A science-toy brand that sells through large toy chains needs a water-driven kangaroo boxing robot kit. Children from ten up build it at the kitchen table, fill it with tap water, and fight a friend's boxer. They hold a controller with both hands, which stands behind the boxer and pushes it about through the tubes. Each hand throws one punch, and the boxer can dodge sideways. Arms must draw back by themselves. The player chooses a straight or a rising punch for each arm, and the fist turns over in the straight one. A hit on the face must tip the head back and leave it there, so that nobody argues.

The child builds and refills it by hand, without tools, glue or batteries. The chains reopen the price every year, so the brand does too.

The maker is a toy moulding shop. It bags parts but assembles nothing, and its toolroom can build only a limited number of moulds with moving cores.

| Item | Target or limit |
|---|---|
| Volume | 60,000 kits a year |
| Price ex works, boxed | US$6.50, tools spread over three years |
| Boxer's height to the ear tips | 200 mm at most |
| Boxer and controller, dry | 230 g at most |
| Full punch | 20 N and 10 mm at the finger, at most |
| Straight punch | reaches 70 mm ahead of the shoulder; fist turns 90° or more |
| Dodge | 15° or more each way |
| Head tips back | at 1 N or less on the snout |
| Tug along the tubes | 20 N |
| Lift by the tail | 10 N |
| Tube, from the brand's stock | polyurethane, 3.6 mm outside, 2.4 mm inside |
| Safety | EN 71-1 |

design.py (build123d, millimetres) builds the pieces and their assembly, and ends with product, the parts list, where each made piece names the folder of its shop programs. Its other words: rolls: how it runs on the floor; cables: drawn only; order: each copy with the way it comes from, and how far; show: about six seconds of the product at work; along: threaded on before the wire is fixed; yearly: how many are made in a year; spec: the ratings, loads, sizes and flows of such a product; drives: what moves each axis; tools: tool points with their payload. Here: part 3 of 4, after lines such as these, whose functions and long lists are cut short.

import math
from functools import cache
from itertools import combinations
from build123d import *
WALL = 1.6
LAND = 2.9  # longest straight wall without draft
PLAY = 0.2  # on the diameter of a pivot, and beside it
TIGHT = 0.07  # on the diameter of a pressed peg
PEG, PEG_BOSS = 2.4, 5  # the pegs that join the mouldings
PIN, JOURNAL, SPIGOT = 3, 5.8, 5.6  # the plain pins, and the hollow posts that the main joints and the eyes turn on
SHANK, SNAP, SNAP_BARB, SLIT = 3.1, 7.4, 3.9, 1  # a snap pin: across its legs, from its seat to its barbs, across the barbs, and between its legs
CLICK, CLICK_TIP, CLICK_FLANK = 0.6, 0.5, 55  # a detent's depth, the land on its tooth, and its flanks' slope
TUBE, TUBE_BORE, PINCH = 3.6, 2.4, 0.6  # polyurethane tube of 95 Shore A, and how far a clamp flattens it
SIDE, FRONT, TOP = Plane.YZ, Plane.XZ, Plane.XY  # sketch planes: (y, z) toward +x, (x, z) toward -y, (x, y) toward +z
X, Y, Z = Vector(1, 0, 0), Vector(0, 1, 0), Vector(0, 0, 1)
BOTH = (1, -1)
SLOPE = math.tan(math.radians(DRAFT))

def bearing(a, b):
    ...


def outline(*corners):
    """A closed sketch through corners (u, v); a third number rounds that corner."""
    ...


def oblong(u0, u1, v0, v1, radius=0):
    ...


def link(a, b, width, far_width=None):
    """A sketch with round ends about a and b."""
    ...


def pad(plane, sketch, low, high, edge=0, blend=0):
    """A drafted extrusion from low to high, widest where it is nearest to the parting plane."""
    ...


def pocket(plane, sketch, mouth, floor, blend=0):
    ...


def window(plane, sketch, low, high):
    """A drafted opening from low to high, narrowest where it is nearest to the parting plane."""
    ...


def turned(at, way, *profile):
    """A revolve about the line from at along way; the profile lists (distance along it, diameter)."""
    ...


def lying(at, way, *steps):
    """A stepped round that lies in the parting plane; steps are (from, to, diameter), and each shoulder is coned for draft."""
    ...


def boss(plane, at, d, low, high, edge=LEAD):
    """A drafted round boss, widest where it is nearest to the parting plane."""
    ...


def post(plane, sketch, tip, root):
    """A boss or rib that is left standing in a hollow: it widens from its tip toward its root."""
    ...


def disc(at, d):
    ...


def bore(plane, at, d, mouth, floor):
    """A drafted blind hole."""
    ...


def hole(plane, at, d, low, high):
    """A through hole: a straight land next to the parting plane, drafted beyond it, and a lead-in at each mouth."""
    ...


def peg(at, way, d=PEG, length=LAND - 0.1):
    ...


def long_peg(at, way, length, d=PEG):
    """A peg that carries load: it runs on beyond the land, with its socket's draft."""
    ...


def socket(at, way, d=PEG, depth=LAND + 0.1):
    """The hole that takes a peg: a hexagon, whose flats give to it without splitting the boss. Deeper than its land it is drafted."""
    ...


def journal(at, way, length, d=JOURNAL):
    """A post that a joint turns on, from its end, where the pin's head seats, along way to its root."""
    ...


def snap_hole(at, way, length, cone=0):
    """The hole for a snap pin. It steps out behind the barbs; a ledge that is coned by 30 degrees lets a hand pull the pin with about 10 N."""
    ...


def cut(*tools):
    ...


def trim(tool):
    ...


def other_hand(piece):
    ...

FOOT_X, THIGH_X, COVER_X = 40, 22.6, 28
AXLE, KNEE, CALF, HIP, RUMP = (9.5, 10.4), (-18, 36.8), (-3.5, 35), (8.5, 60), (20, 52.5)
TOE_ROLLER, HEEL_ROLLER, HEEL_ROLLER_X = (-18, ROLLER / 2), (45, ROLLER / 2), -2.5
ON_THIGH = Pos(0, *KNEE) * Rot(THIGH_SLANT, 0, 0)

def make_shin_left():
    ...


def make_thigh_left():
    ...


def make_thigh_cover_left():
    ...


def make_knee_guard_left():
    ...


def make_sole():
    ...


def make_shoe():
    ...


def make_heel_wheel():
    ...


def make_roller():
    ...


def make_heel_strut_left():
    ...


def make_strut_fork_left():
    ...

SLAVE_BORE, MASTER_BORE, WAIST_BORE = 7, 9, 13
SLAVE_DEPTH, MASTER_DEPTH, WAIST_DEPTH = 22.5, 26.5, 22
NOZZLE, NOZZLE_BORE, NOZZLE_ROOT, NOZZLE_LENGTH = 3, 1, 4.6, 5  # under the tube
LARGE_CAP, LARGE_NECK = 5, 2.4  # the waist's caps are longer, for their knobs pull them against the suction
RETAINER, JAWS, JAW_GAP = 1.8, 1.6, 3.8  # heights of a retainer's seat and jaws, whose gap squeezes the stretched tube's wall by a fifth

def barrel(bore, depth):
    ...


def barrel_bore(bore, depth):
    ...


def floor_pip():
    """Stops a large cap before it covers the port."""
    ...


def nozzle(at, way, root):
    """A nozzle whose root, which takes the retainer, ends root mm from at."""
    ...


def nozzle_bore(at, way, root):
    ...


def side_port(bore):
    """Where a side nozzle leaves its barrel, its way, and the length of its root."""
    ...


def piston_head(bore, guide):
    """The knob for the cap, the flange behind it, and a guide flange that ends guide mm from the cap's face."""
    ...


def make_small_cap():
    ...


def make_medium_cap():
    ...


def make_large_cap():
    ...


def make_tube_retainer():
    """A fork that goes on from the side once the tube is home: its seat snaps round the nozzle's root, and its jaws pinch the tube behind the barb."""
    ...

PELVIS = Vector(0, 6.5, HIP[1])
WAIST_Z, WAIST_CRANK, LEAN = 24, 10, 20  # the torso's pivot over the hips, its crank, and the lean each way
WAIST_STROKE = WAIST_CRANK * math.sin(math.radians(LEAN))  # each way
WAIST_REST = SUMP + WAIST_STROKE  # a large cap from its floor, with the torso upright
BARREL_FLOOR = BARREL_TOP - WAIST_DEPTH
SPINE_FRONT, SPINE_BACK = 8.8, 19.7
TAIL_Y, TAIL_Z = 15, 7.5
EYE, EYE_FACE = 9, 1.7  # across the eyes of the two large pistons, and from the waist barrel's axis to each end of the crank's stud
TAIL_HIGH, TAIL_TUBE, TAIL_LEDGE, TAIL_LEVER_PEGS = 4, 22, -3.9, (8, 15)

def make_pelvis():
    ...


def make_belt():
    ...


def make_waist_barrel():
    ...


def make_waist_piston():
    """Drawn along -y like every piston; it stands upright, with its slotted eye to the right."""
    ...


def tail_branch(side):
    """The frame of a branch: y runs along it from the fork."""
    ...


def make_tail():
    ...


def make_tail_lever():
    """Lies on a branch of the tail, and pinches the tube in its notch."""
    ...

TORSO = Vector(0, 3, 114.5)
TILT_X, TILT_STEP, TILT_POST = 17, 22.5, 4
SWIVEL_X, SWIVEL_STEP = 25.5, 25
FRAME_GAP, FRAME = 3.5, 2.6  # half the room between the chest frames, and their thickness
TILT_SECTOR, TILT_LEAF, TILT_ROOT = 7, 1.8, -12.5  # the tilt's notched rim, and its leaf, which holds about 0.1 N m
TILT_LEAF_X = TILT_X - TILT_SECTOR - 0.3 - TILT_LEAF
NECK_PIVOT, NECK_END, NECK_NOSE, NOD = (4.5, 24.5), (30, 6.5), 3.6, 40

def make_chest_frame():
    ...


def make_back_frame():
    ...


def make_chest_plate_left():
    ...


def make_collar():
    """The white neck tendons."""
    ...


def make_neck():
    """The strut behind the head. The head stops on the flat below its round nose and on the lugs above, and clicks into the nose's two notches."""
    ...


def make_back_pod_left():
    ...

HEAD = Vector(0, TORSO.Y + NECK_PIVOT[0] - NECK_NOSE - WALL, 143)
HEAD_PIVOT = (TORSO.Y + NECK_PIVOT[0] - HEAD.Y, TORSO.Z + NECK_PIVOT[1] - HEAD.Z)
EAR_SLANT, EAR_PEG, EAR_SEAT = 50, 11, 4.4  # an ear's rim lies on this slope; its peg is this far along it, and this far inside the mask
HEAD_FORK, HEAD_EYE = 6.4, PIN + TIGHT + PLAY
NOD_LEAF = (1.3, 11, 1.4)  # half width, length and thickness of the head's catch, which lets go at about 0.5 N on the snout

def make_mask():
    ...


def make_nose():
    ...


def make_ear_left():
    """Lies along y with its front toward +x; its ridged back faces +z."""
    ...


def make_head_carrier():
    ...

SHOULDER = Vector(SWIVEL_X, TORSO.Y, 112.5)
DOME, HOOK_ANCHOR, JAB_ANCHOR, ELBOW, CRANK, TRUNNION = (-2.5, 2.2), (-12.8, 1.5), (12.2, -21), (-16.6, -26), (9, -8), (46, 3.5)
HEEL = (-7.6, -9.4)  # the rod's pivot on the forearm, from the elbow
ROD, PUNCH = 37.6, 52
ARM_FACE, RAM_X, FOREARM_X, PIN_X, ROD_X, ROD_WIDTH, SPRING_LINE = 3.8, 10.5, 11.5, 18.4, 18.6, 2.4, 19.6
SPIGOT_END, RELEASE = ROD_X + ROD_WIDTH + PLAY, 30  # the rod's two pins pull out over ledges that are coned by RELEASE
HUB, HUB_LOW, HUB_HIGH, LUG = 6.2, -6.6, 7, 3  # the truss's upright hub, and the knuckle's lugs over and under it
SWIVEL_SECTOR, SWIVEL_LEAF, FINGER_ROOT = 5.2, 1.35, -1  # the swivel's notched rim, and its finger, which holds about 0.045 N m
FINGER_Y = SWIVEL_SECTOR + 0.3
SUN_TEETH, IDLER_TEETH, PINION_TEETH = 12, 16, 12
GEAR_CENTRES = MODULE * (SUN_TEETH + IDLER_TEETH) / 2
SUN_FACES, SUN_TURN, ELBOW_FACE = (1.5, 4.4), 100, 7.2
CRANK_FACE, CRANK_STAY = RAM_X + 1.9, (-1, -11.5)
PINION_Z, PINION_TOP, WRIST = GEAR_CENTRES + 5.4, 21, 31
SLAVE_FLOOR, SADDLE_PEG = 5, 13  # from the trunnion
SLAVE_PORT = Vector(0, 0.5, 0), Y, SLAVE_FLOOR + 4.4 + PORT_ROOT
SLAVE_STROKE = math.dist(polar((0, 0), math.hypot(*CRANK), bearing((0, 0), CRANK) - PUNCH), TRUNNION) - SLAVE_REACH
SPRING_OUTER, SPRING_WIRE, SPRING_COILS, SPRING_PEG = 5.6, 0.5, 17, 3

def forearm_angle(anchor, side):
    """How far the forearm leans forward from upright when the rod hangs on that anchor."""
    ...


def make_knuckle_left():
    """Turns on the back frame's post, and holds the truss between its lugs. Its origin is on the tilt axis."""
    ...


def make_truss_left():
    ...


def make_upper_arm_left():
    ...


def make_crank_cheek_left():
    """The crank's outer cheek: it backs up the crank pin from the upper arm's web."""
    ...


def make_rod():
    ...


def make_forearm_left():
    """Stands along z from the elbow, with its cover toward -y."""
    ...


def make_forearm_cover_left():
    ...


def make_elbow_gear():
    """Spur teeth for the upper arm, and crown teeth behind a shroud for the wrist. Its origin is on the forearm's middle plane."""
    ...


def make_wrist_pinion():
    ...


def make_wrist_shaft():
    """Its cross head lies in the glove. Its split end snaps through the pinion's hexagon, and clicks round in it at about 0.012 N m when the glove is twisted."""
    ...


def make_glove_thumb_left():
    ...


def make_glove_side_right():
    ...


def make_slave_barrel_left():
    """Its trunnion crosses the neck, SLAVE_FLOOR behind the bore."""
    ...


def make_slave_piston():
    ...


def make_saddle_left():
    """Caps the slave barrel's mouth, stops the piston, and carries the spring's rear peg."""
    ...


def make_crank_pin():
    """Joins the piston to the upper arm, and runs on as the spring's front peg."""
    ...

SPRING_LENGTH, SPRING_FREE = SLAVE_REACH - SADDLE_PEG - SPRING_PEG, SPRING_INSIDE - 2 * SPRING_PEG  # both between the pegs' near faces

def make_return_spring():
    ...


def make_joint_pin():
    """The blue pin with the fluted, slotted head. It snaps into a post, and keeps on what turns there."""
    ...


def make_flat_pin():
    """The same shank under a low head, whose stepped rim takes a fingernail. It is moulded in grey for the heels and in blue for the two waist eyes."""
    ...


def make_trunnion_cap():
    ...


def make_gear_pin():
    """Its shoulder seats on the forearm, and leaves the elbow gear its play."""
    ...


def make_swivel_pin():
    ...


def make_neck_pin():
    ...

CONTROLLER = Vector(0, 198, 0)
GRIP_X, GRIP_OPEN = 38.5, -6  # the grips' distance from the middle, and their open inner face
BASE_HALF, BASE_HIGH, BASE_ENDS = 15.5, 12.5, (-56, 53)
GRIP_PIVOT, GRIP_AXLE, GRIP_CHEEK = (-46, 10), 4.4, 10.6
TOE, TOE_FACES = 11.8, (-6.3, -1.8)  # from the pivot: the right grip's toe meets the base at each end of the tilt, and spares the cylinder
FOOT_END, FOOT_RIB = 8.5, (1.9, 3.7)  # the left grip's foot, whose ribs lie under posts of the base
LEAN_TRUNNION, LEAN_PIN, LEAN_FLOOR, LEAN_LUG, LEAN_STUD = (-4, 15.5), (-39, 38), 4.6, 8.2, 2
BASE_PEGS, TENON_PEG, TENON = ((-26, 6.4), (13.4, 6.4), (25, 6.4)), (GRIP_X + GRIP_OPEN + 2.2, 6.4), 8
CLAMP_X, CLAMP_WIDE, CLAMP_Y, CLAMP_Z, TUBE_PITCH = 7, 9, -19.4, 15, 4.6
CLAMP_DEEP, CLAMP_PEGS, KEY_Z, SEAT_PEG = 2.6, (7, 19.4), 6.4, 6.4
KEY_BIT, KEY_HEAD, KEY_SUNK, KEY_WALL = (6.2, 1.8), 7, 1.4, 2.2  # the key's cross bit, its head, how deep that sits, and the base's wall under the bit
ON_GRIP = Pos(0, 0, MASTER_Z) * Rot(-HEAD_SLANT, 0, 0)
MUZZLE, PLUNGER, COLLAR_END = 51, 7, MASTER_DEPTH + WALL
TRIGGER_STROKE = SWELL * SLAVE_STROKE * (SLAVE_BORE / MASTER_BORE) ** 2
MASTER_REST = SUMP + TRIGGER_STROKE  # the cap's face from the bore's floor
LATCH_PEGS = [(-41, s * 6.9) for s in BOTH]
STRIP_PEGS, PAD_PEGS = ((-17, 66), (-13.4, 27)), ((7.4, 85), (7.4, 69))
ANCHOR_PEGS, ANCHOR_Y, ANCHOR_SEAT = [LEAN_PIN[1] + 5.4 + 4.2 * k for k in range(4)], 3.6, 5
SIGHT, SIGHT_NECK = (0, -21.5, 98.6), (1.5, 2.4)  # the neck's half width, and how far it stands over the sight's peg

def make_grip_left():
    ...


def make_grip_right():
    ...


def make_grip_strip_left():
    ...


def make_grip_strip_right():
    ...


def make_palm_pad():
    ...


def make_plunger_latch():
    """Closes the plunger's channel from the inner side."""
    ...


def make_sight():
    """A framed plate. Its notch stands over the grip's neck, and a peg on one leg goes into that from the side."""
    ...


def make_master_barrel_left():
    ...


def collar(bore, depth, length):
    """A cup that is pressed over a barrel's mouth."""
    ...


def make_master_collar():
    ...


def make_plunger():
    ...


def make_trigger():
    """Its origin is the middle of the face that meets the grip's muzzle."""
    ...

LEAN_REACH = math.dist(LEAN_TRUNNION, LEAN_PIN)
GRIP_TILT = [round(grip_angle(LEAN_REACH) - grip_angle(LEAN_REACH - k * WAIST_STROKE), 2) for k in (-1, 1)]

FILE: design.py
@cache
def make_lean_barrel():
    with BuildPart() as part:
        add([barrel(WAIST_BORE, WAIST_DEPTH), nozzle(*side_port(WAIST_BORE)), pad(SIDE, outline((0.4, -2.2), (LEAN_FLOOR + 2.2, -2.2, 2), (LEAN_FLOOR + 2.2, 2.2, 2), (0.4, 2.2)), -LEAN_LUG + PLAY, LEAN_LUG - PLAY), boss(SIDE, (LEAN_FLOOR, 0), 3.6, -LEAN_LUG - 2.8, LEAN_LUG + 2.8)])
        cut(barrel_bore(WAIST_BORE, WAIST_DEPTH) - floor_pip(), nozzle_bore(*side_port(WAIST_BORE)))
    return part.part


@cache
def make_lean_piston():
    eye, guide = LEAN_REACH - LEAN_FLOOR - WAIST_REST, WAIST_DEPTH - WAIST_REST - WAIST_STROKE
    with BuildPart() as piston:
        add([*piston_head(WAIST_BORE, guide), pad(SIDE, oblong(-eye, -LARGE_CAP - 0.6, -3.4, 3.4), -1.7, 1.7, edge=0.5), boss(SIDE, (-eye, 0), EYE, PLAY - LEAN_STUD, LEAN_STUD - PLAY)])
        cut(hole(SIDE, (-eye, 0), SPIGOT + PLAY, PLAY - LEAN_STUD, LEAN_STUD - PLAY))
    return piston.part


@cache
def make_lean_collar():
    with BuildPart() as part:
        add(collar(WAIST_BORE, WAIST_DEPTH, 4.6))
        cut(window(FRONT, oblong(-LEAN_STUD, LEAN_STUD, -EYE / 2 - PLAY, EYE / 2 + PLAY), WAIST_DEPTH, WAIST_DEPTH + WALL + 0.1))
    return part.part


@cache
def make_lean_anchor():
    """Pegged into the right grip; the lean piston's eye turns on its stud. Its origin is in the middle of that stud."""
    plane, seat, back = FRONT.offset(-ANCHOR_Y), -GRIP_X - ANCHOR_SEAT - LEAN_PIN[0], SNAP + 1.8 - LEAN_STUD
    rises = [z - LEAN_PIN[1] for z in ANCHOR_PEGS]
    with BuildPart() as anchor:
        add(pad(plane, outline((seat, rises[-1] + 2.6), (seat + 3, rises[-1] + 2.6, 2), (seat + 6, 12), (3.6, 1), (0, -3), (seat, 0)), LEAN_STUD - ANCHOR_Y + 0.05, ANCHOR_Y - LEAN_STUD - 0.05))
        add([boss(plane, (0, 0), 8.4, ANCHOR_Y - back, ANCHOR_Y - LEAN_STUD), journal((0, -LEAN_STUD, 0), Y, 2 * LEAN_STUD, SPIGOT - 0.1), *[long_peg((seat, ANCHOR_Y, z), -X, 5) for z in rises]])
        cut(snap_hole((0, -LEAN_STUD, 0), Y, LEAN_STUD + back))
    return anchor.part


def base_half(corner):
    """The half of the base that lies toward -y; corner is how far its left end is rounded off."""
    (right, left), (px, pz), (lx, lz) = BASE_ENDS, GRIP_PIVOT, LEAN_TRUNNION
    cheek = lambda d: outline((right + d, 4, 2), (right + 3 + d / 2, d), (px + 16 - 2.4 * d, d), (px + 16 - 2.4 * d, BASE_HIGH - 0.1 + d / 3), (px + 5 - d / 2, pz + 8.8 - d, 5 - d), (px - 6 + d / 2, pz + 8.8 - d, 5 - d), (right + d, pz + 2 - d / 2, 3))
    floor, wall = LEAN_LUG + 1.2, BASE_HALF - WALL
    posts = [*[post(FRONT, disc(at, PEG_BOSS), 0, 16) for at in BASE_PEGS], post(FRONT, disc(GRIP_PIVOT, GRIP_AXLE + 3.4), GRIP_CHEEK, 16)]
    posts += [post(FRONT, oblong(x - 2.3, x + 2.3, FOOT_RIB[1] + gap, BASE_HIGH + 1), TENON, 16) for x, gap in ((TENON_PEG[0], 0.1), (GRIP_X + FOOT_END - 1.6, -0.05))]
    for angle, start, face, thick in ((GRIP_TILT[1], 9.5, TOE_FACES[0] - 0.03, -3), (GRIP_TILT[0], 10.5, TOE_FACES[1], 2.5)):  # the toe's two stops
        posts.append(post(FRONT, Pos(*GRIP_PIVOT) * Rot(0, 0, -angle) * oblong(start, 14, face, face + thick), 0, 16))
    hollows = [
        pocket(FRONT, oblong(right + WALL + 1.6, -33, WALL + 0.2, BASE_HIGH + 9), -0.1, GRIP_CHEEK),
        pocket(FRONT, cheek(WALL + 0.4), -0.1, wall),
        pocket(FRONT, oblong(-30.4, 5, WALL, BASE_HIGH + 9), -0.1, floor),
        pocket(FRONT, oblong(6.6, left - corner - 1, WALL, BASE_HIGH - WALL), -0.1, wall),
        pocket(FRONT, oblong(left - 9, left - 2.2, WALL + 0.1, BASE_HIGH - WALL - 0.1), -0.1, wall - corner),
        pocket(FRONT, oblong(40, GRIP_X + FOOT_END + 0.4, WALL + 0.05, BASE_HIGH - WALL - 0.05), -0.1, TENON + 2.9),
        pocket(FRONT, oblong(TENON_PEG[0] - 2.4, GRIP_X + FOOT_END + PLAY, 9, 14), -0.1, TENON + PLAY),
    ]
    with BuildPart() as half:
        add(pad(FRONT, oblong(px + 14, left + 1, 0.02, BASE_HIGH), 0, BASE_HALF))
        trim(Solid.extrude(TOP.offset(-1) * outline((right - 1, 1), (left - 0.1, 1), (left - 0.3, 2.5 + corner - BASE_HALF), (left - corner, -BASE_HALF - 0.2, corner), (right - 1, -BASE_HALF - 0.2)), Z * 20))
        add([pad(FRONT, cheek(0), 0, BASE_HALF + 0.3, edge=0.6), pad(FRONT.offset(wall), oblong(22.6, 43, 1, 11, 1.5), 0, WALL + 1.2, edge=0.6)])
        add(pad(FRONT, oblong(left - 1, left + 0.6, 1.4, 11, 0.5), 0, 6))  # end plate
        cut(*[hollow - posts for hollow in hollows])
        lattice = (outline((-29, 2), (-29, 10.6), (-21.5, 2)), outline((-27, 10.6), (-19.5, 2), (-18, 2), (-18, 10.6)), oblong(-16.4, -8.6, 2, 10.6), oblong(-7, -2.2, 2, 10.6))
        cut(*[pocket(FRONT, shape, BASE_HALF + 1, floor + WALL) for shape in lattice])
        add([boss(FRONT.offset(floor), LEAN_TRUNNION, 7.2, LEAN_LUG - floor, 2), pad(FRONT.offset(floor), outline((lx - 5.4, 11.4), (lx + 5.4, 11.4), (lx + 2.4, lz + 1.5), (lx - 2.4, lz + 1.5)), 0, WALL)])
        cut(hole(FRONT, LEAN_TRUNNION, 3.6 + PLAY, LEAN_LUG, floor + 2), socket((TENON_PEG[0], -TENON, TENON_PEG[1]), -Y, depth=5.4))
        cut(bore(FRONT, GRIP_PIVOT, GRIP_AXLE + PLAY + 0.1, GRIP_CHEEK - 0.1, wall + 0.1), bore(FRONT, GRIP_PIVOT, 3.6, BASE_HALF + 0.4, BASE_HALF - 0.3))
        cut(bore(FRONT, GRIP_PIVOT, 13.6, BASE_HALF + 0.4, BASE_HALF - 0.2) - boss(FRONT, GRIP_PIVOT, 11.6, BASE_HALF - 0.3, BASE_HALF + 0.5, 0))
        cut(*[bore(FRONT, (x, z), 1.6, BASE_HALF + 1.3, BASE_HALF + 0.4) for x in (25.2, 40.4) for z in (3.4, 8.6)])
    return half.part


def tube_grooves():
    """Each groove is lower in the middle than at its mouths, but as wide: it flattens its tube, and leaves it room to spread."""
    wide, low = TUBE + 0.1, TUBE - PINCH
    heights = (-4.2, wide), (-2, low + 0.1), (0, low), (2, low + 0.1), (4.2, wide)

    def section(x, along, high):
        side = (wide - high) / 2 + SLOPE * abs(along)
        return (FRONT.offset(along - CLAMP_Y) * link((x - side, CLAMP_Z), (x + side, CLAMP_Z), high)).outer_wire()

    return [Solid.make_loft([section(CLAMP_X + k * TUBE_PITCH, *row) for row in heights], ruled=True) for k in (-1, 0, 1)]


def keyhole(plane, low, high):
    """The key's way in; its bit passes upright."""
    wide, tall = (size + PLAY for size in KEY_BIT[::-1])
    return [window(plane, shape, low, high) for shape in (oblong(CLAMP_X - wide / 2, CLAMP_X + wide / 2, KEY_Z - tall / 2, KEY_Z + tall / 2), disc((CLAMP_X, KEY_Z), PIN + PLAY))]


@cache
def make_base_front():
    with BuildPart() as base:
        add(base_half(7))
        cut(*[socket((x, 0, z), -Y, depth=8) for x, z in BASE_PEGS], *[socket((CLAMP_X + s * SEAT_PEG, -BASE_HALF, KEY_Z), Y, depth=4.6) for s in BOTH])
        cut(bore(FRONT, (CLAMP_X, KEY_Z), KEY_BIT[0] + 1.2, -0.1, BASE_HALF - KEY_WALL), *keyhole(FRONT, BASE_HALF - KEY_WALL - 0.1, BASE_HALF + 0.1))
    return base.part


@cache
def make_base_rear():
    with BuildPart() as base:
        mirror(base_half(3), Plane.XZ)
        add([long_peg((x, 0, z), -Y, 7) for x, z in BASE_PEGS])
    return base.part


@cache
def make_clamp_seat():
    """Pegged to the front of the base and locked there by the key; the three tubes lie in its grooves."""
    plane, front = FRONT.offset(-CLAMP_Y), -CLAMP_Y + CLAMP_DEEP
    with BuildPart() as seat:
        add(pad(plane, oblong(CLAMP_X - CLAMP_WIDE, CLAMP_X + CLAMP_WIDE, 0.05, CLAMP_Z, 0.8), BASE_HALF + CLAMP_Y, CLAMP_DEEP))
        cut(*tube_grooves(), *[pocket(FRONT, oblong(CLAMP_X + s * 4.8, CLAMP_X + s * 7.4, 2.2, 11.4, 0.8), front + 0.1, BASE_HALF + WALL) for s in BOTH])
        cut(*keyhole(plane, BASE_HALF + CLAMP_Y - 0.1, CLAMP_DEEP), turned((CLAMP_X, -front, KEY_Z), Y, (-0.05, KEY_HEAD + 0.3), (0.2, KEY_HEAD), (KEY_SUNK, KEY_HEAD)))
        add([*[peg((CLAMP_X + s * (CLAMP_WIDE - 0.1), CLAMP_Y, CLAMP_PEGS[0]), X * s) for s in BOTH], *[peg((CLAMP_X + s * SEAT_PEG, -BASE_HALF, KEY_Z), Y) for s in BOTH]])
    return seat.part


@cache
def make_clamp_bar():
    """Lies on the three tubes, over the clamp seat."""
    plane = FRONT.offset(-CLAMP_Y)
    with BuildPart() as bar:
        add(pad(plane, oblong(CLAMP_X - CLAMP_WIDE, CLAMP_X + CLAMP_WIDE, CLAMP_Z + 0.05, CLAMP_Z + 6.6, 0.8), -4, 3.4, edge=0.5))
        cut(*tube_grooves(), *[pocket(plane, oblong(CLAMP_X + s * 0.8, CLAMP_X + s * 7.4, CLAMP_Z + 3.2, CLAMP_Z + 5.2), -4.1, 1.8) for s in BOTH], window(plane, oblong(CLAMP_X - 0.6, CLAMP_X + 0.6, CLAMP_Z + 5.8, CLAMP_Z + 8), -5, 5))
        add([peg((CLAMP_X + s * (CLAMP_WIDE - 0.1), CLAMP_Y, CLAMP_PEGS[1]), X * s) for s in BOTH])
    return bar.part

@cache
def make_clamp_lever():
    """Ties the bar to the seat. Its inner face is at x = 0."""
    with BuildPart() as lever:
        add([pad(SIDE, outline((-3.6, 1.2, 1), (3.6, 1.2, 1), (3.6, 15), (5.4, 17), (5.4, 23.2, 2.4), (-4.4, 23.2, 2.4), (-4.4, 17), (-3.6, 15)), 0, 3.8, edge=0.8)])
        cut(*[socket((0, 0, z), X) for z in CLAMP_PEGS], bore(SIDE, (0, CLAMP_PEGS[0]), PEG + 0.6, 3.9, LAND), window(SIDE, link((0, 11), (0, 14.4), 2.6), 0, 4))
    return lever.part


@cache
def make_clamp_key():
    """A quarter turn sets its bit behind the base's wall; its head is tight in the seat, and stays where it is turned."""
    (span, thick), reach = KEY_BIT, CLAMP_DEEP - CLAMP_Y - BASE_HALF + KEY_WALL
    with BuildPart() as key:
        add([lying((0, 0, 0), X, (-reach - 1.9, -KEY_SUNK, PIN), (-KEY_SUNK, 1, KEY_HEAD + TIGHT)), pad(TOP, oblong(0.6, 4.4, -3.1, 3.1, 0.5), -0.9, 0.9)])
        add(pad(TOP, oblong(-reach - 2.2, -reach, -thick / 2, thick / 2, 0.3), -span / 2, span / 2))
    return key.part


@cache
def make_tube_clip():
    """Three hooks that gather the tubes, on a spine that stiffens them. It lies along y."""
    with BuildPart() as clip:
        add([boss(FRONT, (k * TUBE_PITCH, 0), TUBE + 2.2, -2, 2) for k in (-1, 0, 1)])
        add(pad(FRONT, oblong(-1.2, 1.2, TUBE / 2 + 0.2, TUBE / 2 + 1.8), -10, 10, edge=0.3))
        cut(*[hole(FRONT, (k * TUBE_PITCH, 0), TUBE - PINCH / 3, -2, 2) for k in (-1, 0, 1)], *[window(FRONT, oblong(k * TUBE_PITCH - 1.3, k * TUBE_PITCH + 1.3, -4, 0), -3, 3) for k in (-1, 0, 1)])
    return clip.part


# ---------------------------------------------------------------- the other hands


@cache
def make_shin_right():
    return other_hand(make_shin_left())


@cache
def make_thigh_right():
    return other_hand(make_thigh_left())


@cache
def make_thigh_cover_right():
    return other_hand(make_thigh_cover_left())


@cache
def make_knee_guard_right():
    return other_hand(make_knee_guard_left())


@cache
def make_heel_strut_right():
    return other_hand(make_heel_strut_left())


@cache
def make_strut_fork_right():
    return other_hand(make_strut_fork_left())


@cache
def make_chest_plate_right():
    return other_hand(make_chest_plate_left())


@cache
def make_back_pod_right():
    return other_hand(make_back_pod_left())


@cache
def make_truss_right():
    return other_hand(make_truss_left())


@cache
def make_upper_arm_right():
    return other_hand(make_upper_arm_left())


@cache
def make_forearm_right():
    return other_hand(make_forearm_left())


@cache
def make_forearm_cover_right():
    return other_hand(make_forearm_cover_left())


@cache
def make_glove_thumb_right():
    return other_hand(make_glove_thumb_left())


@cache
def make_slave_barrel_right():
    return other_hand(make_slave_barrel_left())


@cache
def make_saddle_right():
    return other_hand(make_saddle_left())


@cache
def make_master_barrel_right():
    return other_hand(make_master_barrel_left())


@cache
def make_glove_side_left():
    return other_hand(make_glove_side_right())


@cache
def make_knuckle_right():
    return other_hand(make_knuckle_left())


@cache
def make_crank_cheek_right():
    return other_hand(make_crank_cheek_left())


@cache
def make_ear_right():
    return other_hand(make_ear_left())


# ---------------------------------------------------------------- where everything stands

SIDES = {"left": 1, "right": -1}
ANCHOR = {1: HOOK_ANCHOR, -1: JAB_ANCHOR}  # the left rod is set for the uppercut, the right one for the jab
REACH = {s: forearm_angle(ANCHOR[s], s) for s in BOTH}
FIST_TEETH = {1: -3, -1: 1}  # teeth by which each fist is set round on its crown gear
SLAVE_SLANT, LEAN_SLANT = bearing(CRANK, TRUNNION), bearing(LEAN_PIN, LEAN_TRUNNION)


def handed(s, x, y, z):
    return Pos(s * x, y, z)


def outward(s):
    """Turns +x to point outboard."""
    return Rot(0, 0, 90 - 90 * s)


def on_arm(s, x=0, at=(0, 0)):
    return handed(s, SHOULDER.X + x, SHOULDER.Y + at[0], SHOULDER.Z + at[1])


def on_forearm(s, x=0, at=(0, 0)):
    return on_arm(s, FOREARM_X, ELBOW) * Rot(REACH[s], 0, 0) * handed(s, x, *at)


def gear_turn(s):
    """The elbow gear on its forearm: it has rolled round the upper arm's teeth, and shows them a gap."""
    return (REACH[s] + 90 - SUN_TURN) * SUN_TEETH / IDLER_TEETH + 180 / IDLER_TEETH


def on_fist(s):
    return on_forearm(s) * Rot(0, 0, s * (gear_turn(s) * IDLER_TEETH + 180 + 360 * FIST_TEETH[s]) / PINION_TEETH)


def on_rod(s):
    heel = on_forearm(s, 0, HEEL).position - on_arm(s).position
    return on_arm(s, ROD_X + ROD_WIDTH / 2, ANCHOR[s]) * Rot(bearing(ANCHOR[s], (heel.Y, heel.Z)), 0, 0)


def on_slave(s, back=0):
    """The floor of an arm barrel's bore."""
    return on_arm(s, RAM_X, TRUNNION) * Rot(SLAVE_SLANT, 0, 0) * Pos(0, back - SLAVE_FLOOR, 0)


def on_grip(s):
    return Pos(CONTROLLER) * Pos(s * GRIP_X, 0, 0)


def on_master(s, ahead=0):
    return on_grip(s) * ON_GRIP * Pos(0, -ahead, 0)


def on_port(bore):
    at, way, root = side_port(bore)
    return Pos(at + way * (root - RETAINER)) * Rot(180, 0, 90)


def on_slave_port(s):
    at, way, root = SLAVE_PORT
    return on_slave(s) * Pos(at + way * (root - RETAINER)) * Rot(-90, 0, 0) * outward(-s)


def on_strip(s):
    (y0, z0), (y1, z1) = STRIP_PEGS
    return on_grip(s) * Pos(s * GRIP_OPEN, (y0 + y1) / 2, (z0 + z1) / 2) * Rot(bearing((y1, z1), (y0, z0)) - 90, 0, 0) * outward(s)


def on_ear(s):
    return Pos(HEAD) * Rot(0, -s * EAR_SLANT, 0) * Rot(0, 0, -90 * s)


ON_WAIST = Pos(PELVIS) * Pos(0, 0, BARREL_FLOOR) * Rot(-90, 0, 0)
ON_WAIST_BARREL = ON_WAIST * Rot(0, 180, 0)
ON_TAIL = Pos(PELVIS) * Pos(0, TAIL_Y, TAIL_Z)
ON_LEAN = Pos(CONTROLLER) * Pos(LEAN_TRUNNION[0], 0, LEAN_TRUNNION[1]) * Rot(0, -LEAN_SLANT, 0) * Rot(0, 0, -90) * Rot(0, 180, 0) * Pos(0, -LEAN_FLOOR, 0)
ON_WAIST_PORT, ON_LEAN_PORT = ON_WAIST_BARREL * on_port(WAIST_BORE) * Rot(0, 0, 180), ON_LEAN * on_port(WAIST_BORE) * Rot(0, 0, 90)
ON_KEY = Pos(CONTROLLER) * Pos(CLAMP_X, CLAMP_Y - CLAMP_DEEP, KEY_Z)
ON_CLIP = Pos(3, 118, 31) * Rot(-22, 0, -4)
UPRIGHT, REARWARD, FORWARD = Rot(0, -90, 0), Rot(0, 0, 90), Rot(0, 0, -90)  # a pin's head points that way

if __name__ == "__main__":
    assembly = Compound(children=[
        Pos(PELVIS) * make_pelvis(),  # Pelvis-1
        Pos(PELVIS) * make_belt(),  # Belt-1
        ON_WAIST_BARREL * make_waist_barrel(),  # Waist barrel-1
        ON_WAIST * Pos(0, -WAIST_REST, 0) * make_waist_piston(),  # Waist piston-1
        ON_WAIST * Pos(0, -WAIST_REST, 0) * make_large_cap(),  # Large cap-1
        ON_WAIST_PORT * make_tube_retainer(),  # Tube retainer-1
        ON_TAIL * make_tail(),  # Tail-1
        *[ON_TAIL * tail_branch(s) * make_tail_lever() for s in BOTH],  # Tail lever
        Pos(THIGH_X, 0, 0) * make_thigh_left(),  # Left thigh-1
        Pos(-THIGH_X, 0, 0) * make_thigh_right(),  # Right thigh-1
        Pos(COVER_X, 0, 0) * ON_THIGH * make_thigh_cover_left(),  # Left thigh cover-1
        Pos(-COVER_X, 0, 0) * ON_THIGH * make_thigh_cover_right(),  # Right thigh cover-1
        Pos(COVER_X, 0, 0) * ON_THIGH * make_knee_guard_left(),  # Left knee guard-1
        Pos(-COVER_X, 0, 0) * ON_THIGH * make_knee_guard_right(),  # Right knee guard-1
        Pos(FOOT_X, 0, 0) * make_shin_left(),  # Left shin-1
        Pos(-FOOT_X, 0, 0) * make_shin_right(),  # Right shin-1
        *[handed(s, FOOT_X, 0, 0) * make_sole() for s in BOTH],  # Sole
        *[handed(s, FOOT_X, 0, 0) * make_shoe() for s in BOTH],  # Shoe
        *[handed(s, FOOT_X, *AXLE) * outward(s) * make_heel_wheel() for s in BOTH],  # Heel wheel
        Pos(FOOT_X, 0, 0) * make_heel_strut_left(),  # Left heel strut-1
        Pos(-FOOT_X, 0, 0) * make_heel_strut_right(),  # Right heel strut-1
        Pos(FOOT_X, 0, 0) * make_strut_fork_left(),  # Left strut fork-1
        Pos(-FOOT_X, 0, 0) * make_strut_fork_right(),  # Right strut fork-1
        *[handed(s, x, *at) * make_roller() for x, at in ((FOOT_X, TOE_ROLLER), (FOOT_X + HEEL_ROLLER_X, HEEL_ROLLER)) for s in BOTH],  # Roller
        Pos(TORSO) * make_back_frame(),  # Back frame-1
        Pos(TORSO) * make_chest_frame(),  # Chest frame-1
        Pos(TORSO) * make_chest_plate_left(),  # Left chest plate-1
        Pos(TORSO) * make_chest_plate_right(),  # Right chest plate-1
        Pos(TORSO) * make_collar(),  # Collar-1
        Pos(TORSO) * make_neck(),  # Neck-1
        Pos(TORSO) * make_back_pod_left(),  # Left back pod-1
        Pos(TORSO) * make_back_pod_right(),  # Right back pod-1
        Pos(PELVIS) * Pos(0, SPINE_BACK + PLAY, WAIST_Z) * REARWARD * make_joint_pin(),  # Joint pin-1
        Pos(PELVIS) * Pos(-WAIST_CRANK, -EYE_FACE, WAIST_Z) * FORWARD * make_flat_pin(),  # Slide pin-1
        Pos(HEAD) * make_head_carrier(),  # Head carrier-1
        Pos(HEAD) * make_mask(),  # Mask-1
        Pos(HEAD) * make_nose(),  # Nose-1
        on_ear(1) * make_ear_left(),  # Left ear-1
        on_ear(-1) * make_ear_right(),  # Right ear-1
        Pos(TORSO) * Pos(HEAD_FORK + 0.1, *NECK_PIVOT) * make_neck_pin(),  # Neck pin-1
        Pos(TORSO) * Pos(TILT_X, 0, 0) * make_knuckle_left(),  # Left knuckle-1
        Pos(TORSO) * Pos(-TILT_X, 0, 0) * make_knuckle_right(),  # Right knuckle-1
        *[on_arm(s, 0, (0, HUB_HIGH + PLAY + LUG)) * UPRIGHT * make_swivel_pin() for s in BOTH],  # Swivel pin
        on_arm(1) * make_truss_left(),  # Left truss-1
        on_arm(-1) * make_truss_right(),  # Right truss-1
        on_arm(1) * make_upper_arm_left(),  # Left upper arm-1
        on_arm(-1) * make_upper_arm_right(),  # Right upper arm-1
        *[on_arm(s, PIN_X, at) * outward(s) * make_joint_pin() for at in ((0, 0), ELBOW) for s in BOTH],  # Joint pin
        on_forearm(1) * make_forearm_left(),  # Left forearm-1
        on_forearm(-1) * make_forearm_right(),  # Right forearm-1
        on_forearm(1) * make_forearm_cover_left(),  # Left forearm cover-1
        on_forearm(-1) * make_forearm_cover_right(),  # Right forearm cover-1
        *[on_forearm(s, 0, (0, GEAR_CENTRES)) * Rot(gear_turn(s), 0, 0) * outward(s) * make_elbow_gear() for s in BOTH],  # Elbow gear
        *[on_forearm(s, SUN_FACES[0] - FOREARM_X - 0.1, (0, GEAR_CENTRES)) * outward(-s) * make_gear_pin() for s in BOTH],  # Gear pin
        *[on_fist(s) * make_wrist_pinion() for s in BOTH],  # Wrist pinion
        *[on_fist(s) * make_wrist_shaft() for s in BOTH],  # Wrist shaft
        on_fist(1) * Pos(0, 0, WRIST) * make_glove_thumb_left(),  # Left glove thumb half-1
        on_fist(1) * Pos(0, 0, WRIST) * make_glove_side_left(),  # Left glove plain half-1
        on_fist(-1) * Pos(0, 0, WRIST) * make_glove_thumb_right(),  # Right glove thumb half-1
        on_fist(-1) * Pos(0, 0, WRIST) * make_glove_side_right(),  # Right glove plain half-1
        *[on_rod(s) * make_rod() for s in BOTH],  # Rod
        *[on_arm(s, SPIGOT_END, ANCHOR[s]) * outward(s) * make_joint_pin() for s in BOTH],  # Joint pin
        *[on_forearm(s, SPIGOT_END - FOREARM_X, HEEL) * outward(s) * make_flat_pin() for s in BOTH],  # Heel pin
        on_slave(1) * make_slave_barrel_left(),  # Left arm barrel-1
        on_slave(-1) * make_slave_barrel_right(),  # Right arm barrel-1
        on_slave(1) * make_saddle_left(),  # Left saddle-1
        on_slave(-1) * make_saddle_right(),  # Right saddle-1
        *[on_slave(s) * make_slave_piston() for s in BOTH],  # Arm piston
        *[on_slave(s) * make_small_cap() for s in BOTH],  # Small cap
        *[on_slave_port(s) * make_tube_retainer() for s in BOTH],  # Tube retainer
        *[on_arm(s, -1.4, TRUNNION) * outward(-s) * make_trunnion_cap() for s in BOTH],  # Trunnion cap
        on_arm(1, CRANK_FACE) * make_crank_cheek_left(),  # Left crank cheek-1
        on_arm(-1, CRANK_FACE) * make_crank_cheek_right(),  # Right crank cheek-1
        *[on_arm(s, CRANK_FACE + 2.2, CRANK) * outward(s) * make_crank_pin() for s in BOTH],  # Crank pin
        *[on_slave(s, SLAVE_FLOOR - SADDLE_PEG - SPRING_PEG / 2) * Pos(s * (SPRING_LINE - RAM_X), 0, 0) * Rot(90, 0, 0) * make_return_spring() for s in BOTH],  # Return spring
        Pos(CONTROLLER) * make_base_front(),  # Base front-1
        Pos(CONTROLLER) * make_base_rear(),  # Base rear-1
        Pos(CONTROLLER) * make_clamp_seat(),  # Clamp seat-1
        Pos(CONTROLLER) * make_clamp_bar(),  # Clamp bar-1
        *[Pos(CONTROLLER) * Pos(CLAMP_X + s * CLAMP_WIDE, CLAMP_Y, 0) * outward(s) * make_clamp_lever() for s in BOTH],  # Clamp lever
        ON_KEY * FORWARD * Rot(90, 0, 0) * make_clamp_key(),  # Clamp key-1
        on_grip(1) * make_grip_left(),  # Left grip-1
        on_grip(-1) * make_grip_right(),  # Right grip-1
        on_strip(1) * make_grip_strip_left(),  # Left grip strip-1
        on_strip(-1) * make_grip_strip_right(),  # Right grip strip-1
        *[on_grip(s) * handed(s, GRIP_OPEN, PAD_PEGS[0][0], (PAD_PEGS[0][1] + PAD_PEGS[1][1]) / 2) * outward(s) * make_palm_pad() for s in BOTH],  # Palm pad
        *[on_master(s) * handed(s, GRIP_OPEN, LATCH_PEGS[0][0], 0) * outward(s) * make_plunger_latch() for s in BOTH],  # Plunger latch
        *[on_grip(s) * Pos(SIGHT) * make_sight() for s in BOTH],  # Sight
        on_master(1) * make_master_barrel_left(),  # Left master barrel-1
        on_master(-1) * make_master_barrel_right(),  # Right master barrel-1
        *[on_master(s) * Rot(0, 90 - 90 * s, 0) * make_master_collar() for s in BOTH],  # Master collar
        *[on_master(s, MASTER_REST) * make_plunger() for s in BOTH],  # Plunger
        *[on_master(s, MASTER_REST) * make_medium_cap() for s in BOTH],  # Medium cap
        *[on_master(s, MUZZLE + TRIGGER_STROKE) * make_trigger() for s in BOTH],  # Trigger
        *[on_master(s) * on_port(MASTER_BORE) * make_tube_retainer() for s in BOTH],  # Tube retainer
        ON_LEAN * make_lean_barrel(),  # Lean barrel-1
        ON_LEAN * make_lean_collar(),  # Lean collar-1
        ON_LEAN * Pos(0, -WAIST_REST, 0) * make_lean_piston(),  # Lean piston-1
        ON_LEAN * Pos(0, -WAIST_REST, 0) * make_large_cap(),  # Large cap-2
        ON_LEAN_PORT * make_tube_retainer(),  # Tube retainer-6
        Pos(CONTROLLER) * Pos(LEAN_PIN[0], 0, LEAN_PIN[1]) * make_lean_anchor(),  # Lean anchor-1
        Pos(CONTROLLER) * Pos(LEAN_PIN[0], -LEAN_STUD, LEAN_PIN[1]) * FORWARD * make_flat_pin(),  # Slide pin-2
        ON_CLIP * make_tube_clip(),  # Tube clip-1
    ])

BLUE, GREY, WHITE, CLEAR = "#1f4fb8 plastic", "#35322f plastic", "#e8e6e8 plastic", "#0aa0dc clear plastic"


def moulded(finish, *names, material="ABS"):
    return {name: {"folder": name.lower().replace(" ", "_"), "material": material, "finish": finish} for name in names}


def both(*names):
    return [f"{side} {name}" for name in names for side in ("Left", "Right")]


PIECES = {
    **moulded(GREY, "Pelvis", "Waist piston", "Tail", "Heel wheel", "Chest frame", "Neck", "Nose", "Neck pin", "Swivel pin", "Gear pin", "Wrist shaft", "Rod", "Trunnion cap"),
    **moulded(GREY, *both("thigh", "shin", "strut fork", "knuckle", "upper arm", "crank cheek", "forearm", "grip strip"), "Master collar", "Lean collar", "Lean piston"),
    **moulded(WHITE, "Belt", "Sole", "Collar", "Head carrier", *both("knee guard", "heel strut", "chest plate", "truss", "forearm cover", "grip"), "Base front", "Base rear", "Clamp seat", "Clamp bar", "Plunger latch"),
    **moulded(BLUE, "Tube retainer", "Tail lever", "Shoe", "Roller", "Back frame", "Joint pin", "Crank pin", "Mask", "Elbow gear", "Wrist pinion", "Arm piston"),
    **moulded(BLUE, *both("ear", "thigh cover", "back pod", "glove thumb half", "glove plain half", "saddle"), "Clamp lever", "Palm pad", "Plunger", "Trigger", "Lean anchor"),
    **moulded(CLEAR, "Waist barrel", "Lean barrel", *both("arm barrel", "master barrel"), "Sight", "Clamp key", "Tube clip", material="PC"),
    **moulded("black rubber", "Small cap", material="rubber EPDM"),
    **moulded("red rubber", "Medium cap", "Large cap", material="rubber EPDM"),
    **{name: {"folder": "flat_pin", "material": "ABS", "finish": finish} for name, finish in (("Heel pin", GREY), ("Slide pin", BLUE))},
    "Return spring": {"folder": "return_spring", "material": "stainless steel 304", "finish": "stainless steel"},
}


def xyz(place):
    return [round(v, 3) for v in (place.position if isinstance(place, Location) else place)]


def heading(place, way):
    return [round(v, 5) for v in (place * Pos(way)).position - place.position]


def hinge(name, on, moves, place, axis, **more):
    return {"name": name, "type": "hinge", "on": on, "moves": moves, "at": xyz(place), "axis": list(axis), **more}


def slide(name, on, moves, place, low, high, way=-Y, **more):
    return {"name": name, "type": "slide", "on": on, "moves": moves, "at": xyz(place), "axis": heading(place, way), "range": [round(low, 2), round(high, 2)], **more}


def stops(joint, *ends):
    return [{"joint": joint, "at": round(at, 2), "between": [a, b]} for at, a, b in ends]


def put(copy, way=None, travel=30, **more):
    return {"put": [copy], **({"from": [round(v, 5) for v in way], "travel": travel} if way else {}), **more}


def slid(copy, *moves):
    """A piece that comes in by several straight moves; they are listed from its place outward."""
    return {"put": [copy], "path": [xyz(move) for move in moves]}


def forked(retainer, place):
    """A retainer goes on from its closed end's side."""
    return slid(retainer, Vector(heading(place, X)) * 6.5, Vector(heading(place, Z)) * 30)


def pressed(host, *copies):
    return [[copy, host, "press"] for copy in copies]


def snapped(host, *copies):
    return [[copy, host, "snap"] for copy in copies]


def group(name, *steps):
    return {"group": name, "steps": list(steps)}


def leg(side, s):
    """Joins, joints and assembly of one leg."""
    n, own = (3 - s) // 2, lambda name: f"{side.title()} {name}-1"
    sole, shoe, wheel, toe, heel = f"Sole-{n}", f"Shoe-{n}", f"Heel wheel-{n}", f"Roller-{n}", f"Roller-{n + 2}"
    rolling = {"wheel": (wheel, FOOT_X, AXLE), "toe roller": (toe, FOOT_X, TOE_ROLLER), "heel roller": (heel, FOOT_X + HEEL_ROLLER_X, HEEL_ROLLER)}
    up = heading(ON_THIGH, Z)
    return {
        "bodies": {f"{side} {name}": [copy] for name, (copy, _, _) in rolling.items()},
        "joins": [
            *pressed(own("thigh"), "Pelvis-1", own("shin"), own("thigh cover"), own("knee guard")),
            *pressed(sole, own("shin"), shoe),
            *pressed(own("heel strut"), own("shin"), own("strut fork")),
        ],
        "joints": [hinge(f"{side} {name}", "stand", f"{side} {name}", handed(s, x, *at), X) for name, (_, x, at) in rolling.items()],
        "order": [
            group(f"{side} foot", put(sole), put(toe, Z), put(shoe, Z)),
            group(f"{side} strut", put(own("heel strut")), put(heel, X * s), put(own("strut fork"), X * s)),
            group(f"{side} leg", put(own("shin")), put(wheel, X * -s), put(f"@{side} strut", X * -s), put(f"@{side} foot", -Z), put(own("thigh"), X * -s, 40), put(own("knee guard"), up), put(own("thigh cover"), up)),
        ],
    }


def arm(side, s):
    """One shoulder and arm, with its ram and spring."""
    n, own, at = (3 - s) // 2, lambda name: f"{side.title()} {name}-1", lambda name: f"{side} {name}"
    one = lambda name, first=0: f"{name}-{n + first}"
    out, along = X * s, Vector(heading(on_forearm(s), Z))
    front, back = Vector(heading(on_forearm(s), -Y)), Vector(heading(on_slave(s), Y))
    across = Vector(heading(on_fist(s), out))
    spring = on_slave(s, SLAVE_FLOOR - SADDLE_PEG - SPRING_PEG / 2) * Pos(s * (SPRING_LINE - RAM_X), 0, 0)
    leaf = s * (TILT_LEAF_X - 0.2), s * (TILT_X - TILT_SECTOR + 2 * CLICK)
    holder = at("upper arm") if ANCHOR[s] == HOOK_ANCHOR else at("truss")
    return {
        "bodies": {
            at("knuckle"): [own("knuckle"), one("Swivel pin")],
            at("truss"): [own("truss"), one("Joint pin", 1), *[one("Joint pin", 5)] * (holder == at("truss"))],
            at("upper arm"): [own("upper arm"), own("crank cheek"), one("Crank pin"), one("Joint pin", 3), *[one("Joint pin", 5)] * (holder == at("upper arm"))],
            at("forearm"): [own("forearm"), own("forearm cover"), one("Gear pin"), one("Heel pin")],
            at("rod"): [one("Rod")],
            at("gear"): [one("Elbow gear")],
            at("fist"): [one("Wrist shaft"), one("Wrist pinion"), own("glove thumb half"), own("glove plain half")],
            at("barrel"): [own("arm barrel"), own("saddle"), one("Tube retainer", 1), one("Trunnion cap"), one("Return spring")],
            at("piston"): [one("Arm piston"), one("Small cap")],
        },
        "joins": [
            *pressed(own("knuckle"), one("Swivel pin")),
            *snapped(own("truss"), one("Joint pin", 1)),
            *snapped(f"{holder.capitalize()}-1", one("Joint pin", 5)),
            *pressed(own("upper arm"), own("crank cheek"), one("Crank pin")),
            *snapped(own("upper arm"), one("Joint pin", 3)),
            *pressed(own("forearm"), own("forearm cover")),
            *snapped(own("forearm"), one("Gear pin"), one("Heel pin")),
            *snapped(one("Wrist pinion"), one("Wrist shaft")),
            *pressed(own("glove thumb half"), own("glove plain half")),
            *pressed(own("arm barrel"), one("Trunnion cap")),
            *snapped(own("arm barrel"), own("saddle"), one("Tube retainer", 1)),
            *snapped(one("Arm piston"), one("Small cap")),
        ],
        "joints": [
            # a rod set for the jab holds its glove close by the cheek: tilted up and swung inward as well, that glove rests on the mask
            hinge(at("tilt"), "torso", at("knuckle"), Pos(TORSO) * Pos(s * TILT_X, 0, 0), Y * -s, range=[0, 2 * TILT_STEP], holds_by=[at("tilt leaf"), own("knuckle")]),
            hinge(at("swivel"), at("knuckle"), at("truss"), on_arm(s), Z * s, range=[-SWIVEL_STEP, SWIVEL_STEP], holds_by=[at("swivel finger"), own("knuckle")]),
            hinge(at("punch"), at("truss"), at("upper arm"), on_arm(s, RAM_X), -X, range=[0, PUNCH]),
            hinge(at("elbow"), at("upper arm"), at("forearm"), on_forearm(s), X),
            hinge(at("rod"), at("forearm"), at("rod"), on_forearm(s, ROD_X + ROD_WIDTH / 2 - FOREARM_X, HEEL), X),
            hinge(at("gear"), at("forearm"), at("gear"), on_forearm(s, SUN_FACES[1] - FOREARM_X, (0, GEAR_CENTRES)), X),
            hinge(at("wrist"), at("forearm"), at("fist"), on_forearm(s, 0, (0, PINION_TOP)), heading(on_forearm(s), Z * s)),
            hinge(at("trunnion"), at("truss"), at("barrel"), on_arm(s, RAM_X, TRUNNION), X),
            slide(at("ram"), at("barrel"), at("piston"), on_slave(s), 0, SLAVE_STROKE),
        ],
        "stops": [
            *stops(at("tilt"), *[(angle, own("knuckle"), "Chest frame-1") for angle in (0, 2 * TILT_STEP)]),
            *stops(at("swivel"), *[(k * SWIVEL_STEP, own("truss"), own("knuckle")) for k in BOTH]),
            *stops(at("ram"), (0, one("Small cap"), own("arm barrel")), (SLAVE_STROKE, one("Arm piston"), own("saddle"))),
        ],
        "loops": [
            {"between": [at("piston"), at("upper arm")], "at": xyz(on_arm(s, RAM_X, CRANK)), "axis": list(X)},
            {"between": [at("rod"), holder], "at": xyz(on_rod(s)), "axis": list(X)},
        ],
        "couples": [
            {"follows": at("gear"), "drive": at("elbow"), "ratio": SUN_TEETH / IDLER_TEETH, "between": [one("Elbow gear"), own("upper arm")]},
            {"follows": at("wrist"), "drive": at("gear"), "ratio": IDLER_TEETH / PINION_TEETH, "between": [one("Wrist pinion"), one("Elbow gear")]},
        ],
        "limbs": [
            {"name": at("tilt leaf"), "of": "Back frame-1", "box": [[min(leaf), -1.7, TILT_ROOT], [max(leaf), FRAME_GAP + FRAME + 0.1, 1.5]], "at": xyz(TORSO + Vector(s * (TILT_LEAF_X + TILT_LEAF / 2), 0, TILT_ROOT)), "axis": list(Y * -s), "range": [0, 3]},
            {"name": at("swivel finger"), "of": own("truss"), "box": [[-3.4, 4.3, FINGER_ROOT + 0.1], [3.4, FINGER_Y + SWIVEL_LEAF + 0.1, 10.4]], "at": xyz(on_arm(s, 0, (FINGER_Y + SWIVEL_LEAF / 2, FINGER_ROOT))), "axis": list(-X), "range": [0, 3.8]},
        ],
        "followers": [
            {"joint": at("tilt leaf"), "between": [at("tilt leaf"), own("knuckle")], "toward": -1},
            {"joint": at("swivel finger"), "between": [at("swivel finger"), own("knuckle")], "toward": -1},
        ],
        "springs": [{"copy": one("Return spring"), "from": [at("barrel"), xyz(spring)], "to": [at("upper arm"), xyz(spring * Pos(0, -SPRING_LENGTH, 0))]}],
        "order": [
            group(at("shoulder"), put(own("knuckle")), put(own("truss"), path=[[0, CLICK + PLAY, 0], [s * 30, 0, 0]]), put(one("Swivel pin"), Z)),
            group(
                at("forearm"),
                put(own("forearm")),
                put(one("Wrist pinion"), -front),
                put(one("Wrist shaft"), along),
                put(one("Elbow gear"), -out),
                put(one("Gear pin"), -out),
                put(own("forearm cover"), front),
                put(own("glove thumb half"), across),
                put(own("glove plain half"), -across),
            ),
            group(
                at("arm"),
                put(f"@{side} shoulder"),
                put(own("upper arm"), out),
                put(one("Joint pin", 1), out),
                put(f"@{side} forearm", out, 40),
                put(one("Joint pin", 3), out),
                put(one("Rod"), out),
                put(one("Joint pin", 5), out),
                put(one("Heel pin"), out),
            ),
        ],
        "cylinders": [group(at("ram"), put(one("Arm piston")), put(one("Small cap"), back), put(own("arm barrel"), back, 40), put(own("saddle"), -back, 50), forked(one("Tube retainer", 1), on_slave_port(s)))],
        "filled": [
            put(f"@{side} ram", out, 40),
            slid(one("Trunnion cap"), -out * 5, Z * 70),
            put(own("crank cheek"), out),
            put(one("Crank pin"), out),
            put(one("Return spring"), heading(on_slave(s), Z), 70),
        ],
    }


def hand_grip(side, s):
    """One grip of the controller, with its master cylinder."""
    n, own, at = (3 - s) // 2, lambda name: f"{side.title()} {name}-1", lambda name: f"{side} {name}"
    one = lambda name, first=0: f"{name}-{n + first}"
    back, inward = Vector(heading(ON_GRIP, Y)), X * -s
    fittings = [one("Plunger latch"), one("Palm pad"), own("grip strip")]
    return {
        "bodies": {
            "stand" if s > 0 else "right grip": [own("grip"), own("master barrel"), one("Master collar"), one("Tube retainer", 3), one("Sight"), *fittings],
            at("trigger"): [one("Trigger"), one("Plunger"), one("Medium cap")],
        },
        "joins": [
            *pressed(own("grip"), own("master barrel"), one("Master collar"), one("Sight"), *fittings),
            *pressed(own("master barrel"), one("Master collar")),
            *snapped(own("master barrel"), one("Tube retainer", 3)),
            *pressed(one("Trigger"), one("Plunger")),
            *snapped(one("Plunger"), one("Medium cap")),
        ],
        "joints": [slide(at("trigger"), "stand" if s > 0 else "right grip", at("trigger"), on_master(s, MASTER_REST), 0, TRIGGER_STROKE, Y, holds_by=[one("Medium cap"), own("master barrel")])],  # the arm's spring, through the water, is what holds it out
        "stops": stops(at("trigger"), (0, one("Plunger"), one("Master collar")), (TRIGGER_STROKE, one("Trigger"), own("grip"))),
        "couples": [{"follows": at("ram"), "drive": at("trigger"), "ratio": round(SLAVE_STROKE / TRIGGER_STROKE, 3), "cable": True}],
        "order": [group(at("grip"), put(own("grip")), slid(one("Sight"), X * 3, Z * 20))],
        "cylinders": [group(at("master"), put(one("Plunger")), put(one("Medium cap"), back), put(own("master barrel"), back, 40), put(one("Master collar"), -back, 50), forked(one("Tube retainer", 3), on_master(s) * on_port(MASTER_BORE)))],
        "filled": [slid(f"@{side} master", inward * 20, Z * 110), slid(one("Trigger"), -back * 5, Z * 110), *[slid(copy, inward * 5, Z * 110) for copy in fittings[:2]], slid(fittings[2], inward * 3, Y * -15, inward * 10, Z * 170)],
    }


RAM_BACK = Vector(heading(ON_LEAN, Y))
TRUNK = {
    "bodies": {
        "stand": ["Pelvis-1"],
        "waist piston": ["Waist piston-1", "Large cap-1"],
        "torso": ["Back frame-1", "Chest frame-1", "Collar-1", "Neck-1", "Neck pin-1", "Joint pin-1", "Slide pin-1", *[f"{name}-1" for name in both("chest plate", "back pod")]],
        "head": ["Head carrier-1", "Mask-1", "Nose-1", "Left ear-1", "Right ear-1"],
        "right grip": ["Lean anchor-1", "Slide pin-2"],
        "lean barrel": ["Lean barrel-1", "Lean collar-1", "Tube retainer-6"],
        "lean piston": ["Lean piston-1", "Large cap-2"],
    },
    "joins": [
        *pressed("Pelvis-1", "Belt-1", "Tail-1"),
        *snapped("Waist barrel-1", "Tube retainer-1"),
        *snapped("Tail-1", "Tail lever-1", "Tail lever-2"),
        *pressed("Back frame-1", "Chest frame-1", "Neck-1"),
        *snapped("Back frame-1", "Joint pin-1", "Slide pin-1"),
        *pressed("Chest frame-1", "Collar-1", "Left chest plate-1", "Right chest plate-1"),
        *pressed("Neck-1", "Neck pin-1", "Left back pod-1", "Right back pod-1"),
        *pressed("Mask-1", "Head carrier-1", "Nose-1", "Left ear-1", "Right ear-1"),
        *pressed("Base front-1", "Base rear-1", "Left grip-1", "Clamp seat-1"),
        *pressed("Clamp seat-1", "Clamp lever-1", "Clamp lever-2", "Clamp key-1"),
        *pressed("Base rear-1", "Left grip-1"),
        *pressed("Clamp bar-1", "Clamp lever-1", "Clamp lever-2"),
        *pressed("Lean anchor-1", "Right grip-1"),
        *snapped("Lean anchor-1", "Slide pin-2"),
        *pressed("Lean barrel-1", "Lean collar-1"),
        *snapped("Lean barrel-1", "Tube retainer-6"),
        *snapped("Waist piston-1", "Large cap-1"),
        *snapped("Lean piston-1", "Large cap-2"),
    ],
    "joints": [
        hinge("lean", "stand", "torso", Pos(PELVIS) * Pos(0, SPINE_FRONT, WAIST_Z), Y, range=[-LEAN, LEAN]),
        slide("waist ram", "stand", "waist piston", ON_WAIST, -WAIST_STROKE, WAIST_STROKE),
        hinge("nod", "torso", "head", Pos(TORSO) * Pos(0, *NECK_PIVOT), -X, range=[0, NOD], holds_by=["nod leaf", "Neck-1"]),
        hinge("grip", "stand", "right grip", Pos(CONTROLLER) * Pos(GRIP_PIVOT[0], 0, GRIP_PIVOT[1]), Y, range=GRIP_TILT),
        hinge("lean trunnion", "stand", "lean barrel", ON_LEAN * Pos(0, LEAN_FLOOR, 0), Y),
        slide("lean master", "lean barrel", "lean piston", ON_LEAN, -WAIST_STROKE, WAIST_STROKE, Y),
    ],
    "stops": [
        *stops("waist ram", (-WAIST_STROKE, "Large cap-1", "Waist barrel-1"), (WAIST_STROKE, "Waist piston-1", "Pelvis-1")),
        *stops("nod", *[(angle, "Head carrier-1", "Neck-1") for angle in (0, NOD)]),
        *stops("grip", *[(angle, "Right grip-1", "Base front-1") for angle in GRIP_TILT]),
        *stops("lean master", (-WAIST_STROKE, "Lean piston-1", "Lean collar-1"), (WAIST_STROKE, "Large cap-2", "Lean barrel-1")),
    ],
    "loops": [
        {"between": ["waist piston", "torso"], "type": "slot", "along": list(X), "at": xyz(PELVIS + Vector(-WAIST_CRANK, 0, WAIST_Z)), "axis": list(Y)},
        {"between": ["lean piston", "right grip"], "at": xyz(CONTROLLER + Vector(LEAN_PIN[0], 0, LEAN_PIN[1])), "axis": list(Y)},
    ],

    "couples": [{"follows": "waist ram", "drive": "lean master", "ratio": 1, "cable": True}],
    "limbs": [{"name": "nod leaf", "of": "Head carrier-1", "box": [[-1.7, -0.1, HEAD_PIVOT[1] - 1.7], [1.7, 2.5, HEAD_PIVOT[1] + NOD_LEAF[1] - 0.1]], "at": xyz(HEAD + Vector(0, NOD_LEAF[2] / 2, HEAD_PIVOT[1] + NOD_LEAF[1])), "axis": list(-X), "range": [0, 3.5]}],
    "followers": [{"joint": "nod leaf", "between": ["nod leaf", "Neck-1"], "toward": -1}],
}


def gathered(*units):
    """The lists of all units, joined key by key."""
    whole = {"bodies": {}}
    for unit in units:
        for name, copies in unit["bodies"].items():
            whole["bodies"].setdefault(name, []).extend(copies)
        for key in unit.keys() - {"bodies"}:
            whole.setdefault(key, []).extend(unit[key])
    return whole


MECHANISM = gathered(TRUNK, *[unit(side, s) for unit in (leg, arm, hand_grip) for side, s in SIDES.items()])
DRY_BUILD = [
    *MECHANISM.pop("order"),
    group("head", put("Mask-1"), put("Nose-1", -Y), put("Left ear-1", Y), put("Right ear-1", Y), put("Head carrier-1", Y)),
    group("neck", put("Neck-1"), put("Left back pod-1", X), put("Right back pod-1", -X)),
    group(
        "torso",
        put("Back frame-1"),
        put("@left arm", -Y, 90),
        put("@right arm", -Y, 90),
        put("Chest frame-1", -Y, 80),
        put("Left chest plate-1", -Y, 70),
        put("Right chest plate-1", -Y, 70),
        put("Collar-1", -Y, 70),
        put("@neck", Y, 80),
        put("@head", -Y, 70),
        put("Neck pin-1", X, 45),
    ),
    put("Pelvis-1"),
    put("Tail-1", -Z),
    put("@torso", -Y, 130),
    put("Joint pin-1", Y, 60),
]
# The cylinders are built with silicone oil in their bores, and each circuit is filled before its two retainers go on:
#   the waist tube is threaded through the tail's two windows first;
#   a tube is pushed on to its master, which is pumped with its nozzle upward and the tube's far end in water until no air comes, and is left drawn fully out;
#   the slave is pumped free of air likewise, is pressed fully in, and takes the tube's far end under water.
# A full master and an empty slave of equal stroke put both lean pistons at mid-stroke together.
# To refill, a retainer is slid off and the tube pulled from its nozzle, as at the first filling.
FILLING = [
    *MECHANISM.pop("cylinders"),
    group("waist ram", put("Waist piston-1"), put("Large cap-1", -Z), put("Waist barrel-1", -Z, 40), forked("Tube retainer-1", ON_WAIST_PORT)),
    group(
        "lean master",
        put("Lean piston-1"),
        put("Large cap-2", RAM_BACK),
        put("Lean barrel-1", RAM_BACK, 40),
        put("Lean collar-1", -RAM_BACK, 40),
        forked("Tube retainer-6", ON_LEAN_PORT),
        put("Lean anchor-1", Y),
        put("Slide pin-2", -Y),
    ),
]
# The filled pairs go in on their tubes; the clamps and the clip close over the tubes last.
FITTING = [
    put("@waist ram", -Y, 90),
    put("Belt-1", -Y, 90),
    put("Slide pin-1", -Y, 90),
    put("@left leg", X, 50),
    put("@right leg", -X, 50),
    group("tilting grip", put("@right grip"), put("@lean master", X, 40)),
    group("controller", put("Base rear-1"), put("@left grip", -Y, 60), put("@tilting grip", -Y, 60), put("Base front-1", -Y, 50)),
    put("@controller", Z, 190),
    *MECHANISM.pop("filled"),
    slid("Clamp seat-1", Y * -15, Z * 190),
    {**slid("Clamp key-1", Y * -15, Z * 190), "turn": {"at": xyz(ON_KEY), "axis": list(Y), "angle": 90}},
    put("Clamp bar-1", Z, 190),
    *[slid(f"Clamp lever-{n}", X * s * LAND, Y * -10, Z * 190) for n, s in enumerate(BOTH, 1)],
    *[slid(f"Tail lever-{n}", Z * 12, Y * 30, Z * 110) for n in (1, 2)],
    put("Tube clip-1", Z, 160),
]


def on_nozzle(body, place, port, sense):
    """A tube's end, pushed on to a nozzle; sense is 1 where the tube leaves it, and -1 where it arrives."""
    at, way, root = port
    return [body, xyz(place * Pos(at + way * (root + NOZZLE_LENGTH))), heading(place, way * sense)]


def via(body, *points):
    return [[body, list(point[:3]), list(point[3:])] for point in points]


def bundle(k):
    """Tube k of three, from the clamp on the base to the clip."""
    x, y = CLAMP_X + k * TUBE_PITCH, CONTROLLER.Y + CLAMP_Y
    return [*via("stand", (x, y + 4, CLAMP_Z, 0, -1, 0), (x, y - 4, CLAMP_Z, 0, -1, 0)), ["stand", xyz(ON_CLIP * Pos(k * TUBE_PITCH, 0, 0)), heading(ON_CLIP, -Y)]]


def arm_loop(s, *loop):
    """From the clip through a branch of the tail, and in a free loop of 127 mm up to the arm's ram; shoulder and waist together take 116 mm of it."""
    notch = ON_TAIL * tail_branch(s) * Pos(0, TAIL_TUBE, 0)
    through = [["stand", xyz(notch * Pos(s * x, 0, 0)), heading(notch, X * s)] for x in (-3.5, 3.5)]
    return [*via("stand", (s * 9, 94, 49, s * 0.1, -1, 1.1)), *through, *via("stand", *loop)]
